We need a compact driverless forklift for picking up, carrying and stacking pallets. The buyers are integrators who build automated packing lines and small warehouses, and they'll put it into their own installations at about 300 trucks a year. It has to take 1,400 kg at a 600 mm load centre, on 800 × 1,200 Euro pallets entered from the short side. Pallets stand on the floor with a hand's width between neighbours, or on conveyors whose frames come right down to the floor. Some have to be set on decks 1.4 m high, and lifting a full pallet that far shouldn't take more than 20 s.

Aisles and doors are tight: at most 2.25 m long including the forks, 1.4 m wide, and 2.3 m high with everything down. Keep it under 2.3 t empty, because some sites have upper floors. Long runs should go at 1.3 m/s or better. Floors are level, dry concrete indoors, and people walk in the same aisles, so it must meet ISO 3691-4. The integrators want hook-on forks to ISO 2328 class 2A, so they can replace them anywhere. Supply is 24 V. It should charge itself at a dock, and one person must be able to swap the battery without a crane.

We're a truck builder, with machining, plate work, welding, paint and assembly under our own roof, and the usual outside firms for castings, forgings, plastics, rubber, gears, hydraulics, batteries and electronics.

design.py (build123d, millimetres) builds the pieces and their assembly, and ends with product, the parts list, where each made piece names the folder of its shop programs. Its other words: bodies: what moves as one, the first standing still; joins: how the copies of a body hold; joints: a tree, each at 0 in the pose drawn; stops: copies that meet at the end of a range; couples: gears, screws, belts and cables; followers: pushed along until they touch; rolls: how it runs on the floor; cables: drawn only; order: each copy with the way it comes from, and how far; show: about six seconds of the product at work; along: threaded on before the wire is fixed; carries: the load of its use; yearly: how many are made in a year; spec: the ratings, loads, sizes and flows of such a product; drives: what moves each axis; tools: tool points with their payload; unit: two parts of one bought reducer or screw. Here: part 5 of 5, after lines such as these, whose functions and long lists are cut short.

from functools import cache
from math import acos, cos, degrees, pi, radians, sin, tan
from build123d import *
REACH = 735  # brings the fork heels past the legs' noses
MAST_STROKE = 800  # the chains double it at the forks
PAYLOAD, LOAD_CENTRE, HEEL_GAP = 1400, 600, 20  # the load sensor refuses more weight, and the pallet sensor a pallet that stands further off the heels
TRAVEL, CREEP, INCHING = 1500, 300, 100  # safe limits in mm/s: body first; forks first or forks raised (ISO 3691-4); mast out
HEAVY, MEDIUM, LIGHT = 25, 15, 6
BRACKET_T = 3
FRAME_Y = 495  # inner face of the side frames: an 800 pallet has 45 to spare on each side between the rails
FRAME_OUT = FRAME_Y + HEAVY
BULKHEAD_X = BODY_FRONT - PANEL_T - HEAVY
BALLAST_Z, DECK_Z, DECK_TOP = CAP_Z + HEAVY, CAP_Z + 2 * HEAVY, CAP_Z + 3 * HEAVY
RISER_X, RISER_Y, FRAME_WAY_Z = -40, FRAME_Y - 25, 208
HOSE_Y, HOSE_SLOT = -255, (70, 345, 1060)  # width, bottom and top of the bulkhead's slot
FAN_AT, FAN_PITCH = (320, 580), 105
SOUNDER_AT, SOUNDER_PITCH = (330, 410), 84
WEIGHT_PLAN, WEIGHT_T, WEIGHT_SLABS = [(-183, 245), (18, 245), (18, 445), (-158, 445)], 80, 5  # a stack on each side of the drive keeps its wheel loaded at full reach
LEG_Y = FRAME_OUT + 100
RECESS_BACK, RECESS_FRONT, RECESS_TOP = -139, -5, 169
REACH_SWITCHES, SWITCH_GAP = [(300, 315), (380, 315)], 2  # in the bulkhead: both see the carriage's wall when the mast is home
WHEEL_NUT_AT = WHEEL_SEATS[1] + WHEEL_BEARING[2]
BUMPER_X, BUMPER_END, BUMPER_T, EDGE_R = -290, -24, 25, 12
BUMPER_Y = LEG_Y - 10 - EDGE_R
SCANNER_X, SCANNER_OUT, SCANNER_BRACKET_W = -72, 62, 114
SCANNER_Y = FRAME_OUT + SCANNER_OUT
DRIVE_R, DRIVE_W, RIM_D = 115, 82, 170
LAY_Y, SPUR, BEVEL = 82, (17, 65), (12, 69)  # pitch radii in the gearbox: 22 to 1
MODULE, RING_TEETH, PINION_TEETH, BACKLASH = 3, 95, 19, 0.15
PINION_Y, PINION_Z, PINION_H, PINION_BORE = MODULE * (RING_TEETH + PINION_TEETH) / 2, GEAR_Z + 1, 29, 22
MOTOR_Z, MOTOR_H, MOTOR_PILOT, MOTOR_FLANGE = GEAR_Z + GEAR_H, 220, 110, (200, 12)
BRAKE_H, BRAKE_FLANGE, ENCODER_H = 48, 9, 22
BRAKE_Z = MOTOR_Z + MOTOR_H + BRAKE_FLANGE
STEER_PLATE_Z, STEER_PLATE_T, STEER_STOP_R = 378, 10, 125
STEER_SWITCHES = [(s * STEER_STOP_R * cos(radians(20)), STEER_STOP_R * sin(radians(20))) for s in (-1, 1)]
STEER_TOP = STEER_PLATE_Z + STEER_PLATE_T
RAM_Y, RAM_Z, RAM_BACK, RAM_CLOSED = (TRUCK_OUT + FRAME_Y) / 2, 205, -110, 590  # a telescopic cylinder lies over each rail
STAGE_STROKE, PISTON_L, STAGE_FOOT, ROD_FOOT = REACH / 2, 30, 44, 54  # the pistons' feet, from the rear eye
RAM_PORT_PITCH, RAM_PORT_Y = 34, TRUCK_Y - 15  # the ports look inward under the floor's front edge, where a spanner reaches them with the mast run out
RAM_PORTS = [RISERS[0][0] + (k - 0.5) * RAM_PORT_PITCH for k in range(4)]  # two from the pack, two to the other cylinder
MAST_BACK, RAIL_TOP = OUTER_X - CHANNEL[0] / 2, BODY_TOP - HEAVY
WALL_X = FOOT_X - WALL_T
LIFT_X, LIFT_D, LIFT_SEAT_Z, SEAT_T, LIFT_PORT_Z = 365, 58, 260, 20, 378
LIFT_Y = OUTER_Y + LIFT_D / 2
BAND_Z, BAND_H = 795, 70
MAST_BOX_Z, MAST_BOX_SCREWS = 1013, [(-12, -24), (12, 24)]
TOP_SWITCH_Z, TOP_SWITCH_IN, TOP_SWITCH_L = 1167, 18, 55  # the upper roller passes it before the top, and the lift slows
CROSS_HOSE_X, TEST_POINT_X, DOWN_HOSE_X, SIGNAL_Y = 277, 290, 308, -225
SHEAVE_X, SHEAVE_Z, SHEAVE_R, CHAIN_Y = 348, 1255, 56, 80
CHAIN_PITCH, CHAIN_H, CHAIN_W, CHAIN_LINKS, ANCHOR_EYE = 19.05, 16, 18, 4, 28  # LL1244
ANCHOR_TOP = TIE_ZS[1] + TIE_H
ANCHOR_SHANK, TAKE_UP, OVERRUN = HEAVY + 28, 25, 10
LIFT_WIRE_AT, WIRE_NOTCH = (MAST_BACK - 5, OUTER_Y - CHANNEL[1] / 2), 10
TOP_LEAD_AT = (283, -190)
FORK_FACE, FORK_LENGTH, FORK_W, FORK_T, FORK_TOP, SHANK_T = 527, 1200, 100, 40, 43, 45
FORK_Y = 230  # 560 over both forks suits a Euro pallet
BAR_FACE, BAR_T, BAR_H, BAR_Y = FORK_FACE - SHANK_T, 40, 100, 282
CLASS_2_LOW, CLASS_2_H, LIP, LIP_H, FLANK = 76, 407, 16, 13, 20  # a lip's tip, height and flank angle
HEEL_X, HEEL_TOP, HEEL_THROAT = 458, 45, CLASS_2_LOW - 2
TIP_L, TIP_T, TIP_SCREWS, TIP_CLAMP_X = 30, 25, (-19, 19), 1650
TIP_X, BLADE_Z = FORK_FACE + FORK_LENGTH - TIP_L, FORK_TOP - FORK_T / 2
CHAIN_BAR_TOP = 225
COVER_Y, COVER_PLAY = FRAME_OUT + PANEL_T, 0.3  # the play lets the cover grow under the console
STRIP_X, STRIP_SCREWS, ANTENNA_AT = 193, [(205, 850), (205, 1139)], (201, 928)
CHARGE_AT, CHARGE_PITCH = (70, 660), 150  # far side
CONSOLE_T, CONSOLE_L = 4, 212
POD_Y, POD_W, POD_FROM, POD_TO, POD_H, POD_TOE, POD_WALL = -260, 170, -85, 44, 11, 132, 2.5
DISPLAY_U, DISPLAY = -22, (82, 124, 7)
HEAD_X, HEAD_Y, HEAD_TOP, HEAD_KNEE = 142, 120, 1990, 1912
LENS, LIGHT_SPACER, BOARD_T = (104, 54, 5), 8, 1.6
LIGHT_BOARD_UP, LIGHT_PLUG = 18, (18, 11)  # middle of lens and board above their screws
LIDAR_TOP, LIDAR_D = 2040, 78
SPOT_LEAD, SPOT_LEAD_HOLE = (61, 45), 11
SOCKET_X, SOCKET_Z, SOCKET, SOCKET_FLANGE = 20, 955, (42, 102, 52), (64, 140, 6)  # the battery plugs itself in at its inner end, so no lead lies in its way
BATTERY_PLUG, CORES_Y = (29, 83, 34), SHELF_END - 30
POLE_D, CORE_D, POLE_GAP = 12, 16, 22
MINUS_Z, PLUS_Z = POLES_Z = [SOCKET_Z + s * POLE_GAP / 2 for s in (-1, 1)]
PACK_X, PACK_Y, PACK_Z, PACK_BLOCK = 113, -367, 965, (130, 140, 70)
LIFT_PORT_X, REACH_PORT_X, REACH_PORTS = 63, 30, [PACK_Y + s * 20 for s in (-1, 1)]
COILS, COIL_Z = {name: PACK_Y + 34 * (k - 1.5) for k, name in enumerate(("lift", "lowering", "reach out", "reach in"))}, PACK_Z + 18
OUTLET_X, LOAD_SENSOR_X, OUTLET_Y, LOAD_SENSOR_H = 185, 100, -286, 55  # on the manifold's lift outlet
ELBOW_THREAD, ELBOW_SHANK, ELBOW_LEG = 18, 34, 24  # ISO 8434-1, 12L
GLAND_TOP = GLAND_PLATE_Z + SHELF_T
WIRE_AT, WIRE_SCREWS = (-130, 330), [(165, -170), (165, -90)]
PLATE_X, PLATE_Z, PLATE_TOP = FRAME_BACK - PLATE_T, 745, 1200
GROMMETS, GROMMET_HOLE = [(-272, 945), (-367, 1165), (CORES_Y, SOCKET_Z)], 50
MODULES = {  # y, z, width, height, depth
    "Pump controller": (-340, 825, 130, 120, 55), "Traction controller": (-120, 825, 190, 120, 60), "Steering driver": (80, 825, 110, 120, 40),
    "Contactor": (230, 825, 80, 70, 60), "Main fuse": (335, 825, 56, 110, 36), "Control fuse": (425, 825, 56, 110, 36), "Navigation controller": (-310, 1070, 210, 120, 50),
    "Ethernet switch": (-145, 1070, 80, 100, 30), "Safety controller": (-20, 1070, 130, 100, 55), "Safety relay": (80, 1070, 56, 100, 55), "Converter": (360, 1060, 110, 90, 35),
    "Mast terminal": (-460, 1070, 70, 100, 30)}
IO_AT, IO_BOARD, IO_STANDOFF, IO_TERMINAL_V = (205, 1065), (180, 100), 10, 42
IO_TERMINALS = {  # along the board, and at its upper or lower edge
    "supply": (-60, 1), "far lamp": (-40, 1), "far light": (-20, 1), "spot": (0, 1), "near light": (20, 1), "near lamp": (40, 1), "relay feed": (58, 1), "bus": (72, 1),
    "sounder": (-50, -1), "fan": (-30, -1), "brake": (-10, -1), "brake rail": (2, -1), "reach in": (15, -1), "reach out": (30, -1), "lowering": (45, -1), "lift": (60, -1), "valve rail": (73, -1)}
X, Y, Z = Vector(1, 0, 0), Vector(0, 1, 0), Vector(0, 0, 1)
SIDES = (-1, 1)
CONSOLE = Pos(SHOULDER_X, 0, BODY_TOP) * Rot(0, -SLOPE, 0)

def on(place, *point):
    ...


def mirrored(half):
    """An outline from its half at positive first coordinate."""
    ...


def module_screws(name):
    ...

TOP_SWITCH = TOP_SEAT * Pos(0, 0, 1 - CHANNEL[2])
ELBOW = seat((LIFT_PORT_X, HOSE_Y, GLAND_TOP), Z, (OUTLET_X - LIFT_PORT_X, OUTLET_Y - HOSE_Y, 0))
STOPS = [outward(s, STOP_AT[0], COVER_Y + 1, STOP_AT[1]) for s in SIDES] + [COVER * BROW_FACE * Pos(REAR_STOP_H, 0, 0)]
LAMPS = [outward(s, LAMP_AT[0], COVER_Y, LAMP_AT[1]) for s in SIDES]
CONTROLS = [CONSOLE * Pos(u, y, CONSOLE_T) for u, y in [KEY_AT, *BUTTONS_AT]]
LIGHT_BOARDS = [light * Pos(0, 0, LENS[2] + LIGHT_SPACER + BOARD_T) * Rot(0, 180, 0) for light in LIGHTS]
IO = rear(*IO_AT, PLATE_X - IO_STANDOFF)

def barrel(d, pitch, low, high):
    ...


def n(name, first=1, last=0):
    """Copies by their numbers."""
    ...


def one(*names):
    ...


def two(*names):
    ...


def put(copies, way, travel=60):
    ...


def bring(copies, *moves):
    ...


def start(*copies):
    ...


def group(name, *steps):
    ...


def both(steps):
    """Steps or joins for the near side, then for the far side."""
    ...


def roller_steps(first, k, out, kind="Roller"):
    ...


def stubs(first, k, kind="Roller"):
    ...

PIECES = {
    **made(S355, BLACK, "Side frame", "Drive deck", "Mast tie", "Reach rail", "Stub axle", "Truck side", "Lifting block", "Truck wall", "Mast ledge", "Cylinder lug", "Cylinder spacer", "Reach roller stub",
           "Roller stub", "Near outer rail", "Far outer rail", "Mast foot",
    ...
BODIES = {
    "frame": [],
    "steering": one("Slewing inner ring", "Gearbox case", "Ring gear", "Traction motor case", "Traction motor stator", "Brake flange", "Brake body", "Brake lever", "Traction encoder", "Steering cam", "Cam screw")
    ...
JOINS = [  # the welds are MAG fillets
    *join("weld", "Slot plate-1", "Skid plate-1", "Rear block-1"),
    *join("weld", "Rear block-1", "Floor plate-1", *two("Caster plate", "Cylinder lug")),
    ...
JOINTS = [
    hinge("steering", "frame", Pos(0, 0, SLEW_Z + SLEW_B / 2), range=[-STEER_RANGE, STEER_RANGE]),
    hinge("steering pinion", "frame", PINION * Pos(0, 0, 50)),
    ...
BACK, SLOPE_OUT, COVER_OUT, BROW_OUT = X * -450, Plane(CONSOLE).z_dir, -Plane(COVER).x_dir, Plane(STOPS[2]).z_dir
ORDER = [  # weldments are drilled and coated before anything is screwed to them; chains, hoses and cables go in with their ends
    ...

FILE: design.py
    group("inner mast", start("Crosshead-1"), put(one("Near inner rail", "Far inner rail"), -Z), put(two("Inner tie"), -X), put("Crosshead skirt-1", -X, 160),
          *both(lambda k, out, hand: [put(stubs(1, k), out, 20)]), *both(lambda k, out, hand: roller_steps(1, k, out)),
          group("sheave block", start("Sheave shaft-1"), put("Cable sheave-1", Y, 140), *both(lambda k, out, hand: [
              put(f"Circlip-{k}", out, 120),
              group(f"sheave {k}", start(f"Chain sheave-{k}"), put([f"Sheave bearing {r} ring-{k}" for r in ("inner", "outer")], out, 40)),
              put(f"@sheave {k}", out), put(f"Sheave washer-{k}", out, 40), put(f"Sheave hanger-{k}", out, 30)])),
          bring("@sheave block", Z * -30, X * 200), put(n("Hanger screw", 1, 4), Z), put("@fork carriage", -Z, 600)),
    group("mast", start("@outer mast"), put("@inner mast", Z, 1300), put(two("Rod screw"), Z), put("Top switch-1", -X, 30), put("Switch nut-5", -X), put("Switch plug-1", -X, 20),
          put("@reach carriage", -X, 500), put(n("Mast bolt", 1, 8), -X)),
    put("@mast", X, 1450), put(two("Pivot screw"), Z, 100),
    *both(lambda k, out, hand: [group(f"rail stop {k}", start(f"Rail stop-{k}"), put(f"Buffer-{k}", -X, 20)), put(f"@rail stop {k}", X), put(n("Rail stop screw", 2 * k - 1, 2 * k), X, 30)]),
    *both(lambda k, out, hand: [
        group(f"fork {k}", start(f"Fork-{k}"), put(f"Fork tip-{k}", X), put(n("Tip screw", 2 * k - 1, 2 * k), X), put(f"Tip sensor-{k}", X, 100), put(f"Sensor set screw-{k}", -Y),
              put(f"Trimmer screw-{k}", Z, 20)),
        bring(f"@fork {k}", out * -FORK_Y, Z * LIP_H, X * 100), put(f"Fork latch-{k}", Z, 45)]),
    put("Pallet sensor-1", X), put(n("Fork sensor screw", 3, 4), -Z, 20),

    put("Cable gland-1", Z, 20), put("Hose elbow-1", Z, 40), put("Elbow nut-1", -Z, 30), put(one("Battery socket") + two("Socket contact"), Y), put(n("Socket screw", 1, 4), Y, 20),
    put("Fan-1", -X), put(n("Fan screw", 1, 4), -X), put("Sounder-1", -X), put(two("Sounder screw"), -X, 20), put(n("Pack mount", 1, 4), -X, 20),
    group("power pack", start(*one("Pack manifold", "Pack motor", "Pack tank")), put("Load sensor-1", Z, 20), put("Pack plate-1", X), put(two("Pack screw"), X, 30)),
    bring("@power pack", X * -30, Z * -60, BACK), bring(n("Mount screw", 1, 4), X * -150, Z * -40, BACK),
    *[put(n("Counterweight", k) + n("Counterweight", k + WEIGHT_SLABS), -X, 300) for k in range(1, WEIGHT_SLABS + 1)],
    put(n("Counterweight stud", 1, 4), Z, 430), put(n("Counterweight nut", 1, 4), Z, 30),
    put("Battery clamp-1", -X), put(two("Battery clamp screw"), -X, 20),
    group("electrics", start("Electrical plate-1"), put(n("Grommet", 1, len(GROMMETS)), -X, 20), put(one(*MODULES), -X), put(n("Module screw", 1, sum(len(module_screws(name)) for name in MODULES)), -X, 20),
          put(n("Standoff", 1, 4), -X, 20), put("Valve board-1", -X), put(n("Board screw", 1, 4), -X, 20)),
    put("@electrics", -X, 200), put(n("Plate screw", 1, 6), -X, 20),

    group("post", start("Post foot-1"), put("Post-1", Z), put("Post duct-1", X), put("Head tray-1", Z), put("Head grommet-1", Z, 20), put(n("Post screw", 1, 6), -Y, 20), put("Post plug-1", -Y, 20),
          put(one("Lidar body", "Lidar window", "Lidar cap"), Z, 130), put(n("Lidar screw", 1, 4), Z, 20), put("Spot lamp-1", -Z), put(two("Spot screw"), -Z, 20)),
    put("@post", Z), put(n("Post bolt", 1, 4), Z, 40),
    group("head", start("Head hood-1"), put(n("Head post", 1, 4), -Z, 130), *both(lambda k, out, hand: [
        put(f"Light lens-{k}", -Z, 110), put(n("Light screw", 3 * k - 2, 3 * k), out, 30), put(n("Light spacer", 3 * k - 2, 3 * k), -out, 30), bring(f"Light board-{k}", out * -12, Z * -110),
        put(n("Light nut", 3 * k - 2, 3 * k), -out, 20)])),
    put("@head", Z, 180), put(n("Head screw", 1, 4), -Z, 20),

    *both(lambda k, out, hand: [
        group(f"scanner {k}", start(f"Scanner body-{k}", f"Scanner window-{k}"), put(f"{hand} scanner bracket-1", Z, 100), put(n("Scanner screw", 2 * k - 1, 2 * k), Z, 20)),
        put(f"@scanner {k}", -X, 200), put(n("Scanner bracket screw", 2 * k - 1, 2 * k), out, 20), put(f"Leg plug-{k}", Z, 20),
        group(f"side panel {k}", start(f"{hand} side panel-1"), put(f"Stop collar-{k}", out, 20), put([f"Stop button body-{k}", f"Stop button head-{k}"], out, 30), put(f"Panel nut-{k}", -out, 30),
              put(f"Stop button contacts-{k}", -out, 30), put(f"Side lamp-{k}", out), put(f"Panel nut-{k + 3}", -out)),
        put(f"@side panel {k}", out, 100), put(n("Panel screw", 3 * k - 2, 3 * k) + n("Bonding screw", k), X, 20), put(f"{hand} side plate-1", out), put(n("Side plate screw", 4 * k - 3, 4 * k), out, 40),
        put(f"Antenna strip-{k}", out), put(n("Strip screw", 2 * k - 1, 2 * k), out, 20), put(f"Antenna-{k}", out)]),
    put(one("Charge block") + two("Charge contact"), Y), put(two("Charge screw"), Y, 30),
    put(one("Battery", "Isolator knob"), Y, 750), put(two("Battery screw"), Z, 30), put("Battery door-1", Y), put(n("Door screw", 1, 4), Y, 20),
    group("bumper", start("Bumper plate-1"), put("Safety edge-1", -X, 300)), put("@bumper", -X, 300), put(n("Bumper screw", 1, 6), -Z, 40),
    group("rear cover", start("Rear cover-1"), put(["Stop button body-3", "Stop button head-3"], BROW_OUT, 30), put("Panel nut-3", -BROW_OUT, 30), put("Stop button contacts-3", -BROW_OUT, 30)),
    put("@rear cover", COVER_OUT, 200), put(two("Cover washer"), COVER_OUT, 20), put(two("Cover screw"), COVER_OUT, 20),
    group("console", start("Console-1"), put("Display pod-1", SLOPE_OUT), put(n("Pod screw", 1, 4), -SLOPE_OUT, 20), put("Display-1", SLOPE_OUT, 20),
          put(one("Key switch", "Key"), SLOPE_OUT), put(two("Push button"), SLOPE_OUT), put(n("Panel nut", 6, 8), -SLOPE_OUT)),
    bring("@console", SLOPE_OUT * 45, BACK), put(n("Console screw", 1, 6), SLOPE_OUT, 20),
]


def cable(d, *route, finish="black rubber", bend=0):
    """From corner to corner, bent to 3.6 diameters; a body's name puts the corners after it on that body."""
    body, corners, through = "frame", [], []
    for step in route:
        if isinstance(step, str):
            body = step
        else:
            corners.append((body, Vector(step)))
    legs = [b[1] - a[1] for a, b in zip(corners, corners[1:])]
    room = [leg.length / (1 if k in (0, len(legs) - 1) else 2) for k, leg in enumerate(legs)]
    through.append((*corners[0], legs[0]))
    for k, (body, corner) in enumerate(corners[1:-1]):
        reach = min((bend or 3.6 * d) * tan(radians(legs[k].get_angle(legs[k + 1]) / 2)), room[k], room[k + 1])
        through += [(body, corner - legs[k].normalized() * reach, legs[k]), (body, corner + legs[k + 1].normalized() * reach, legs[k + 1])]
    through.append((*corners[-1], legs[-1]))
    apart = [b for a, b in zip([None] + through, through) if a is None or (b[1] - a[1]).length > 0.5]
    return {"d": d, "finish": finish, "through": [[body, list(point), list(way.normalized())] for body, point, way in apart]}


def plug(name, up, dy=0, out=45, x=PLATE_X - 15):
    """Out of a module's upper or lower row of plugs."""
    y, z, _, height, _ = MODULES[name]
    return [(x, y + dy, z + up * (height / 2 + k)) for k in (0, out)]


def terminal(name, out=40):
    """Out of a terminal of the valve board."""
    u, up = IO_TERMINALS[name]
    return [on(IO, u, up * IO_TERMINAL_V, BOARD_T + k) for k in (0, out)]


def link(d, first, second, *between, **more):
    return cable(d, *first, *between, *second[::-1], **more)


def behind(place, depth, out=25):
    """Out of the back of a button, lamp or switch."""
    return [on(place, 0, 0, -depth - k) for k in (0, out)]


def over_sheave(y):
    return ["lift", *[(SHEAVE_X + s * SHEAVE_R, y, SHEAVE_Z + SHEAVE_R) for s in SIDES], "forks"]


def riser(y, x=-95):
    """Up between the modules of the lower row."""
    return [(x, y, 730), (x, y, 930)]


RED, GREY_LEAD, YELLOW, GREEN = "#b02020 rubber", "#707478 rubber", "#d8c020 rubber", "#2f8f4f rubber"
HANDS = {-1: "near", 1: "far"}
CHAIN_END = ANCHOR_EYE + CHAIN_LINKS * CHAIN_PITCH
SOCKET_BACK, OVER, ENCODER_TOP = SOCKET_X - SOCKET[0] / 2, PLATE_TOP + 45, BRAKE_Z + BRAKE_H + ENCODER_H
LOOP_X, LOOP_Z = MAST_BACK - HEAVY / 2 - 0.5, 382
LOOP_R, REACH_HOSE_R, FRAME_WAY_Y = (LOOP_X - LIFT_PORT_X) / 2, 80, FRAME_Y - 6
PACK_HOSE_R = 60
CROSS_HOSE = [(RAM_PORT_Y, 0), (330, 0), (150, 70)]  # y and sag: the hoses between the reach cylinders hang slack, since they shorten under pressure
LIFT_HOSE_R = 90
LIFT_CROSS_HOSE = [(LIFT_Y - 13, 0), (215, 0), (135, 55)]  # y and rise: the hose between the lift cylinders has its slack in an arch
DOWN_HOSE_TOP, DOWN_HOSE_FOOT = BAND_Z - 60, LIFT_PORT_Z + 32
DOWN_HOSE_LEAD, DOWN_HOSE_BOW = 60, 50  # the hose down the near cylinder is straight from the side, and has its slack in an outward bow
DOWN_HOSE = [(DOWN_HOSE_TOP, 0), (DOWN_HOSE_TOP - DOWN_HOSE_LEAD, 0), ((DOWN_HOSE_TOP + DOWN_HOSE_FOOT) / 2, DOWN_HOSE_BOW), (DOWN_HOSE_FOOT + DOWN_HOSE_LEAD, 0), (DOWN_HOSE_FOOT, 0)]
PHASE_LOOP_X, PHASE_LOOP_Y, PHASE_LOOP_Z, ENCODER_LOOP_X = -175, -215, 700, 165  # 500 of lead takes the steering's twist

# Supply rails
#   Battery 25.6 V, 300 A and 500 A peak: isolator, drawer socket, main fuse 355 A, contactor 400 A; 70 mm2 cores to the traction controller's studs.
#     All drives together draw 245 A rated and 470 A peak. The precharge fills their links before the contactor closes.
#     Traction controller 250 A -> three phases to the traction motor; its encoder returns on 5 V.
#     Pump controller 200 A, on 35 mm2 -> both terminals of the pack motor (130 A, 155 at the relief valve).
#     Steering driver 50 A, on 6 mm2 -> steering servo (21 A) and its encoder.
#     Charge contacts 100 A -> the drawer socket's charge poles, switched by the battery's BMS.
#   Converter 24 V, 15 A, fed from the main fuse through the 20 A control fuse; the key switches it on at its remote input.
#     Navigation controller 1.3 A -> display, antennas, battery data, CAN to all drives and to the mast terminal.
#     Lidar 0.4 A, on a lead of its own. Ethernet switch 0.2 A, data only: lidar, safety controller, mast terminal.
#     Mast terminal 0.8 A -> hybrid cable (24 V, two CAN pairs, Ethernet) -> the mast's safe input module <- top switch, lift draw wire;
#       -> the forks' safe input module <- camera, pallet sensor, tip sensors.
#     Safety controller 0.8 A <- three stop buttons, safety edge, scanners, push buttons, steering and reach switches, reach draw wire, load sensor,
#       the second outputs of the traction and steering encoders, and from the mast terminal fork height, pallet sensor and tip sensors;
#       -> safe torque off of traction and steering, the pump's enable, contactor coil 0.5 A and safety relay, each read back.
#       It works out speed and direction from the two encoders, and picks the scanners' fields by them.
#       TRAVEL is allowed only body first, inside those fields, with the mast home and the forks low.
#       No scanner looks along the forks, so any move toward them, straight or turning, is held to CREEP with the sounder on, and a tip sensor stops it.
#       Raised forks hold both directions to CREEP, and a mast that is out to INCHING.
#       It limits the load's moment: it stops a lift over the rated load, and any lift under load while the pallet stands more than HEEL_GAP off the heels.
#       At each start it tries the brake against the motor, so a latched hand release keeps the truck still.
#       A trip cuts all drives and valves and lets the brake fall.
#     Valve board 5 A -> side lamps, light boards, spot lamp, fan, sounder;
#       through one path of the safety relay four valve coils of 1.2 A, two at a time; through the other the brake, 1.25 A.
#       The lowering coil's current is pulsed and measured: the forks sink at 3 to 100 mm/s, and are ramped down to 10 before they land.
CABLES = [
    *[cable(CHAIN_H, "reach", (SHEAVE_X - SHEAVE_R, y, ANCHOR_TOP + CHAIN_END), *over_sheave(y), (SHEAVE_X + SHEAVE_R, y, CHAIN_BAR_TOP + TAKE_UP + CHAIN_END), finish="#55585a paint", bend=SHEAVE_R)
      for y in (-CHAIN_Y, CHAIN_Y)],
    # A hose SAE 100R17 DN8 for 210 bar, which bends to 55, lets the pack sway on its rubber mounts
    cable(15, (OUTLET_X, OUTLET_Y, PACK_Z + 32), (OUTLET_X, OUTLET_Y, GLAND_TOP + ELBOW_LEG), on(ELBOW, ELBOW_LEG, 0, ELBOW_LEG), bend=PACK_HOSE_R),
    # Hoses: EN 857 compact, for the lift DN10 in a sleeve, which bends to 90, and for the reach DN6, which bends to 75
    cable(22, (LIFT_PORT_X, HOSE_Y, GLAND_TOP - ELBOW_SHANK), (LIFT_PORT_X, HOSE_Y, LOOP_Z), "reach", (LOOP_X, HOSE_Y, LOOP_Z), (LOOP_X, HOSE_Y, BAND_Z - 60), bend=LOOP_R),
    cable(17, "reach", *[(DOWN_HOSE_X, -LIFT_Y - bow, z) for z, bow in DOWN_HOSE], bend=LIFT_HOSE_R),
    cable(17, "reach", *[(CROSS_HOSE_X, y, LIFT_PORT_Z + rise) for y, rise in mirrored(LIFT_CROSS_HOSE)], bend=LIFT_HOSE_R),
    *[cable(12, *[(REACH_PORT_X, y, z) for z in (PACK_Z - 55, high)], *[(x, REACH_HOSE_R + 5 - RAM_PORT_Y, z) for z in (high - 170, RAM_Z)], (x, -RAM_PORT_Y, RAM_Z), bend=REACH_HOSE_R)
      for y, x, high in zip(REACH_PORTS, RAM_PORTS, (540, 600))],
    *[cable(12, *[(x, y, RAM_Z - sag) for y, sag in mirrored(CROSS_HOSE)], bend=REACH_HOSE_R) for x in RAM_PORTS[2:]],
    # Draw wires
    cable(1, (WIRE_SCREWS[0][0] + 39, *WIRE_AT), "reach", (WALL_X, *WIRE_AT), finish="stainless steel"),
    cable(1, "reach", (*LIFT_WIRE_AT, MAST_BOX_Z + 30), "lift", (*LIFT_WIRE_AT, RAIL_TOP), finish="stainless steel"),
    # Battery rail
    link(CORE_D, [(x, CORES_Y, PLUS_Z) for x in (SOCKET_BACK, -155)], plug("Main fuse", 1, -3, PLUS_Z - 880), (-155, 220, PLUS_Z), finish=RED),
    link(CORE_D, plug("Main fuse", -1, -3, 55), plug("Contactor", -1, 0, 75), finish=RED),
    link(CORE_D, plug("Contactor", 1, 10, 75), plug("Traction controller", 1, 60, 50), finish=RED),
    cable(CORE_D, *[(x, CORES_Y, MINUS_Z) for x in (SOCKET_BACK, -135)], *[(-97, MODULES["Traction controller"][0] + 50, z) for z in (MINUS_Z, 877)]),
    link(11, plug("Traction controller", 1, -45, 95), plug("Pump controller", 1, 10, 95), finish=RED),
    link(11, plug("Traction controller", -1, -65), plug("Pump controller", -1, 35)),
    link(8, plug("Traction controller", -1, 65, 35), plug("Steering driver", -1, -25, 35)),
    *[link(11, plug("Pump controller", 1, dy, 45), [(PACK_X - 72, PACK_Y + s * 18, PACK_Z + 195), (-20, PACK_Y + s * 8, PACK_Z + 198), (-120, PACK_Y + s * 8, PACK_Z + 198)],
           (-120, PACK_Y + s * 8, 990), finish=colour) for s, dy, colour in ((-1, -35, RED), (1, -15, "black rubber"))],
    *[cable(10, *[(CHARGE_AT[0] + dx, y, z) for y, z in ((COVER_Y, CHARGE_AT[1]), (450, CHARGE_AT[1]), (450, 742))], *[(SOCKET_X + dx, CORES_Y - 8, z) for z in (742, SOCKET_Z - SOCKET[1] / 2)], finish=colour)
      for dx, colour in ((-9, RED), (9, "black rubber"))],
    # Motors: the leads to the steered drive hang in a loop
    *[cable(10, *plug("Traction controller", -1, dy, 50), (PHASE_LOOP_X, PHASE_LOOP_Y + dy, 675), (PHASE_LOOP_X, dy, PHASE_LOOP_Z),
            "steering", (-95, dy, PHASE_LOOP_Z), (-95, dy, MOTOR_Z + MOTOR_H - 8), finish="#d06018 rubber") for dy in (-14, 0, 14)],
    cable(5, *plug("Traction controller", -1, 40, 40), (ENCODER_LOOP_X, -80, 720), (ENCODER_LOOP_X, -6, 720), "steering", (0, -6, 720), (0, -6, ENCODER_TOP), finish=GREY_LEAD),
    cable(5, *plug("Safety controller", -1, 10), *riser(-3, -103)[::-1], (-10, 75, 720), "steering", (0, 6, 720), (0, 6, ENCODER_TOP), finish=YELLOW),
    cable(5, *terminal("brake"), *riser(150)[::-1], (-130, 60, 700), "steering", (-50, 20, 690), (-50, 20, BRAKE_Z + BRAKE_H)),
    cable(10, *plug("Steering driver", -1, 0, 60), (-85, PINION_Y, 660), (-85, PINION_Y, 570), (-31, PINION_Y, 570), finish="#d06018 rubber"),
    cable(6, *plug("Steering driver", -1, 25, 55), (0, PINION_Y, 705), (0, PINION_Y, STEER_TOP + 252), finish=GREEN),
    cable(5, *plug("Safety controller", -1, -18, 60), *riser(5, -110)[::-1], (-110, 90, 690), (12, PINION_Y - 12, 690), (12, PINION_Y - 12, STEER_TOP + 252), finish=YELLOW),
    # Control rail and buses
    link(6, plug("Main fuse", -1, 8, 30), plug("Control fuse", -1, 0, 30), finish=RED),
    link(6, plug("Traction controller", 1, 28, 105), plug("Control fuse", 1, -7, 110)),
    link(8, plug("Control fuse", 1, 6, 60), plug("Converter", -1, 30, 35)),
    link(4, plug("Converter", 1, 32, 115), behind(CONTROLS[0], 38)),
    link(6, plug("Converter", 1, -25, 40), terminal("supply", 45)),
    *[link(5, plug("Converter", 1, dy, 45 + k), plug(name, 1, at, 30 + k)) for k, dy, name, at in ((10, -15, "Safety controller", 42), (17, -5, "Ethernet switch", 15), (24, 5, "Navigation controller", 75), (38, 15, "Mast terminal", -14))],
    link(5, plug("Navigation controller", -1, -20), plug("Pump controller", 1, 30), finish=GREY_LEAD),
    link(5, plug("Pump controller", 1, 42, 22), plug("Traction controller", 1, -68, 22), finish=GREY_LEAD),
    link(5, plug("Traction controller", 1, 73, 22), plug("Steering driver", 1, -28, 22), finish=GREY_LEAD),
    link(3, plug("Steering driver", 1, 20, 35), terminal("bus", 60), (-125, 100, 950), finish=GREY_LEAD),
    link(5, plug("Navigation controller", -1, 82, 22), plug("Ethernet switch", -1, -18, 32), finish=GREEN),
    link(5, plug("Ethernet switch", -1, 18, 25), plug("Safety controller", -1, -44, 25), finish=GREEN),
    cable(5, *plug("Navigation controller", 1, 60, 95), *[(SOCKET_X, CORES_Y, z) for z in (OVER - 20, SOCKET_Z + SOCKET[1] / 2)], finish=GREY_LEAD),
    # Stop circuit: the relay's feed and its two returns lie in separate leads
    link(5, plug("Safety controller", -1, 44, 45), plug("Contactor", 1, -15, 115), finish=YELLOW),
    *[link(4, plug("Safety controller", -1, dy, 990 - z + 20), plug(name, 1, at, z - 885), finish=YELLOW)
      for dy, z, name, at in ((-36, 970, "Pump controller", 20), (-30, 955, "Traction controller", 10), (-24, 945, "Steering driver", -10))],
    link(5, plug("Safety controller", 1, 33, 22), plug("Safety relay", 1, -6, 22), finish=YELLOW),
    link(5, terminal("relay feed", 50), plug("Safety relay", 1, 6, 45), finish=RED),
    *[link(4, plug("Safety relay", -1, dy, out), terminal(rail, 45), finish=RED) for dy, out, rail in ((6, 25, "valve rail"), (-6, 40, "brake rail"))],
    link(5, plug("Safety controller", 1, -16, OVER - 1120), [(LOAD_SENSOR_X, OUTLET_Y, z) for z in (PACK_Z + 12 + LOAD_SENSOR_H, OVER)], finish=YELLOW),
    # Valves, fan, sounder, lamps
    *[link(5, terminal(valve, 50 + 6 * k), [(x, y, COIL_Z) for x in (PACK_X - PACK_BLOCK[0] / 2 - 45, -20)],
           (-110 - 6 * k, CORES_Y, 985), (-110 - 6 * k, GROMMETS[0][0] + 6 * k - 12, 955), (-20, GROMMETS[0][0] + 6 * k - 12, 955)) for k, (valve, y) in enumerate(COILS.items())],
    cable(4, *terminal("fan"), *riser(170)[::-1], (BULKHEAD_X - 12, FAN_AT[0], 730), (BULKHEAD_X - 12, FAN_AT[0], FAN_AT[1] + 60)),
    cable(4, *terminal("sounder"), *riser(178)[::-1], (110, SOUNDER_AT[0], 730), (110, SOUNDER_AT[0], 480), (BULKHEAD_X - 16, SOUNDER_AT[0], 480), (BULKHEAD_X - 16, SOUNDER_AT[0], SOUNDER_AT[1] + 34)),
    *[link(4, terminal(f"{HANDS[s]} lamp", 25), behind(lamp, 38), (-85, IO_AT[0] + s * 40, OVER - 20), (60, s * 290, OVER + 45)) for s, lamp in zip(SIDES, LAMPS)],
    # Head, through the duct
    cable(5, *plug("Ethernet switch", 1, -5, OVER - 1120), (20, 0, OVER), (198, 0, OVER), (198, 0, 1890), (215, 0, 1935), (HEAD_X + 42, 0, 1955), finish=GREEN),
    cable(5, *plug("Converter", 1, 24, OVER - 1115), (20, -11, OVER - 10), (198, -11, OVER - 10), (198, -11, 1890), (215, -11, 1935), (HEAD_X + 42, -11, 1955)),
    *[cable(4, *terminal(f"{HANDS[s]} light", 25), (-85, IO_AT[0] + s * 20, OVER - 20), (20, s * 22, OVER), (196, s * 22, OVER), (196, s * 22, 1950), (196, s * 68, 1950),
            on(board, *LIGHT_PLUG, -35), on(board, *LIGHT_PLUG, 0)) for s, board in zip(SIDES, LIGHT_BOARDS)],
    cable(4, *terminal("spot", 25), (-85, IO_AT[0], OVER - 20), (20, 11, OVER), (196, 11, OVER), (196, 11, 1897), (196, 70, 1897), (SPOT_LEAD[0], 70, 1897), (*SPOT_LEAD, 1897), (*SPOT_LEAD, 1846), (52, 17, 1846)),
    # Buttons, display, antennas
    *[link(4, plug("Safety controller", 1, dy, OVER - 1125), behind(stop, 47), (20, s * 300, OVER + 5), finish=YELLOW) for s, dy, stop in zip(SIDES, (-40, 24), STOPS)],
    link(4, plug("Safety controller", 1, 15, 22), behind(STOPS[2], 47, 15), finish=YELLOW),
    *[link(4, plug("Safety controller", 1, dy, 100), behind(control, 38)) for dy, control in zip((-8, 4), CONTROLS[1:])],
    link(6, plug("Navigation controller", 1, 45, 100), behind(CONSOLE * Pos(DISPLAY_U - 25, POD_Y, CONSOLE_T + POD_H), DISPLAY[2], 60)),
    *[cable(3, *plug("Navigation controller", 1, s * 10, 85), *[(x, s * (FRAME_Y - 6), z) for x, z in ((-30, 1215), (ANTENNA_AT[0], 1215), ANTENNA_AT)],
            (ANTENNA_AT[0], s * (FRAME_OUT + BRACKET_T), ANTENNA_AT[1])) for s in SIDES],
    # Sensors of the chassis
    *[cable(6, *plug("Safety controller", -1, 20 + s * 16), *riser(s * 16)[::-1], (-95, s * (RISER_Y + 14), 730), (RISER_X, s * FRAME_WAY_Y, 620), (RISER_X, s * FRAME_WAY_Y, FRAME_WAY_Z),
            (RISER_X, s * (FRAME_OUT + 30), FRAME_WAY_Z), *[(SCANNER_X, s * (SCANNER_Y - 12), z) for z in (200, RECESS_TOP - 1 - BRACKET_T)], finish=YELLOW) for s in SIDES],
    cable(4, *plug("Safety controller", -1, 28), *riser(9)[::-1], (-95, RISER_Y + 4, 722), *[(RISER_X + 8, FRAME_WAY_Y + 2, z) for z in (610, FRAME_WAY_Z)], (RISER_X + 8, FRAME_OUT + 50, FRAME_WAY_Z),
          (-0.5, BUMPER_Y, 190), (-0.5, BUMPER_Y, 54), (BUMPER_END, BUMPER_Y + 11, 54), finish=YELLOW),
    *[cable(4, *plug("Safety controller", -1, 20 + s * 3), *riser(s * 3)[::-1], (s * 105, 235, 715), (s * 105, 235, 470), (x, y, 470), (x, y, STEER_PLATE_Z + 45)) for s, (x, y) in zip(SIDES, STEER_SWITCHES)],
    *[cable(4, *plug("Safety controller", -1, -6 * k - 6), *riser(-10, -102 - 6 * k)[::-1], (-102 - 6 * k, y, 700), (150, y, 700), (150, y, z), (WALL_X - SWITCH_GAP - 45, y, z), finish=YELLOW)
      for k, (y, z) in enumerate(REACH_SWITCHES)],
    cable(5, *plug("Safety controller", -1, -2, 50), *riser(-18, -118)[::-1], (-118, WIRE_AT[0], 722), *[(WIRE_SCREWS[0][0], WIRE_AT[0], z) for z in (722, DECK_TOP + 90)], finish=YELLOW),

    # Mast and forks
    *[link(5, plug("Mast terminal", 1, dy, out), plug(name, 1, at, out - rise), finish=colour)
      for dy, out, rise, name, at, colour in ((14, 35, 10, "Navigation controller", -80, GREY_LEAD), (5, 62, 0, "Ethernet switch", -18, GREEN), (-5, 75, 0, "Safety controller", -28, YELLOW))],
    cable(10, *plug("Mast terminal", -1, 0, 60), (-138, -390, 938), (-138, GROMMETS[0][0] + 8, 938), (0, GROMMETS[0][0] + 8, 938), (0, GROMMETS[0][0] + 8, GLAND_TOP + 70), (LIFT_PORT_X, SIGNAL_Y, GLAND_TOP + 70),
          (LIFT_PORT_X, SIGNAL_Y, LOOP_Z), "reach", (LOOP_X + 0.5, SIGNAL_Y, LOOP_Z), (LOOP_X + 0.5, SIGNAL_Y, MAST_BOX_Z - 30), bend=LOOP_R),
    cable(4, "reach", (283, -212, 1025), (*TOP_LEAD_AT, 1025), (*TOP_LEAD_AT, TOP_SWITCH_Z), *[on(TOP_SWITCH, -y, 0, TOP_SWITCH_L - 2) for y in (38, 7.5)]),
    cable(5, "reach", (283, -212, 995), (283, 212, 995), finish=GREY_LEAD),
    cable(8, "reach", (283, -212, 1010), (SHEAVE_X - SHEAVE_R, 0, 1010), (SHEAVE_X - SHEAVE_R, 0, ANCHOR_TOP), *over_sheave(0), (SHEAVE_X + SHEAVE_R, 0, CHAIN_BAR_TOP + 45), bend=SHEAVE_R),
    cable(5, "forks", (438, 0, 250), (462, 0, 250), (462, 0, CLASS_2_LOW + BAR_H + 36), finish=GREEN),
    cable(4, "forks", (438, 12, 260), (462, 12, 260), (462, 110, 260), (462, 110, 188), (425, 110, 188), (425, 110, 70), (425, 0, 70), (BAR_FACE - BAR_T / 2 - 17, 0, 70)),
    *[cable(3.5, "forks", (438, s * 22, 240), (452, s * 22, 240), (452, s * FORK_Y, 240), *[(x, s * FORK_Y, z) for x, z in ((430, 210), (430, 58), (HEEL_X + 4, 44), (HEEL_X + 4, BLADE_Z), (TIP_X + TIP_L - 87, BLADE_Z))])
      for s in SIDES],
]

PIECES["Circlip"]["flexible"] = True
PIECES["Stub axle"]["threads"] = barrel(45, 1.5, WHEEL_NUT_AT - 1, WHEEL_NUT_AT + 15)

product = {
    "name": "Driverless compact reach forklift, 1,400 kg",
    "yearly": 300,
    "pieces": PIECES,
    "bodies": BODIES,
    "joins": JOINS,
    "joints": JOINTS,
    "stops": [{"joint": "reach", "at": 0, "between": one("Reach rod", "Reach stage")}, {"joint": "reach", "at": REACH, "between": ["Reach roller-2", "Buffer-1"]},
              *[{"joint": f"reach stage {k}", "at": at, "between": [f"Reach stage-{k}", f"Reach barrel-{k}"]} for k in (1, 2) for at in (0, STAGE_STROKE)],
              *[{"joint": "lift", "at": at, "between": one("Lift rod", "Lift barrel")} for at in (0, MAST_STROKE)]],
    "followers": [{"joint": f"reach stage {k}", "between": [f"Reach stage-{k}", f"Reach rod-{k}"], "toward": 1} for k in (1, 2)],
    "couples": [
        {"follows": "steering pinion", "drive": "steering", "ratio": -RING_TEETH / PINION_TEETH, "between": one("Steering pinion", "Ring gear")},
        {"follows": "lay shaft", "drive": "traction", "ratio": BEVEL[1] / BEVEL[0], "between": one("Gearbox lay shaft", "Gearbox output"), "unit": True},
        {"follows": "traction rotor", "drive": "lay shaft", "ratio": -SPUR[1] / SPUR[0], "between": one("Gearbox input", "Gearbox lay shaft"), "unit": True},
        {"follows": "forks", "drive": "lift", "ratio": 1, "cable": True}],
    "drives": [
        {"joint": "steering", "by": one("Steering motor", "Steering motor shaft"), "rated": 250, "peak": 600, "speed": 60},
        {"joint": "traction", "by": one("Traction motor stator", "Traction motor rotor"), "rated": 113, "peak": 390, "speed": round(degrees(TRAVEL / DRIVE_R)), "brake": True},  # body first; toward the forks CREEP
        {"joint": "reach", "by": one("Reach barrel", "Reach rod"), "rated": 5000, "peak": 6300, "speed": 85, "brake": True},  # both cylinders on their second stage; their brake is the holding valves
        {"joint": "lift", "by": one("Lift barrel", "Lift rod"), "rated": 36000, "peak": 39000, "speed": 50, "brake": True}],  # both cylinders at 12.7 and 14 MPa, less friction and line loss; their brake is the pack's check valve
    "tools": [{"on": "Fork-1", "at": [FORK_FACE + LOAD_CENTRE, 0, FORK_TOP], "payload_kg": PAYLOAD}],
    "carries": [{"on": two("Fork"), "newtons": round(PAYLOAD * 9.81)}],
    "rolls": {"along": [1, 0, 0], "driven_by": "traction",
              "wheels": [["traction", "Drive tyre-1"], *[[f"{joint} {k}", f"{tyre}-{k}"] for joint, tyre in (("load wheel", "Load tyre"), ("caster wheel", "Caster tyre")) for k in (1, 2)]]},
    "cables": CABLES,
    "order": ORDER,
    "show": [{"move": {"steering": 50}, "seconds": 0.5}, {"move": {"steering": 0}, "seconds": 0.5}, {"move": {"traction": round(degrees(0.7 * CREEP / DRIVE_R))}, "seconds": 1.1}, {"move": {"reach": REACH}, "seconds": 1},
             {"move": {"lift": MAST_STROKE}, "seconds": 1.3}, {"move": {"reach": 0}, "seconds": 0.9}, {"move": {"lift": 0}, "seconds": 0.9}, {"move": {"traction": 0}, "seconds": 0.7}],
    "spec": {"grams": 2030000,
             "size": [2028, 2 * LEG_Y, LIDAR_TOP], "volts": 24},
}
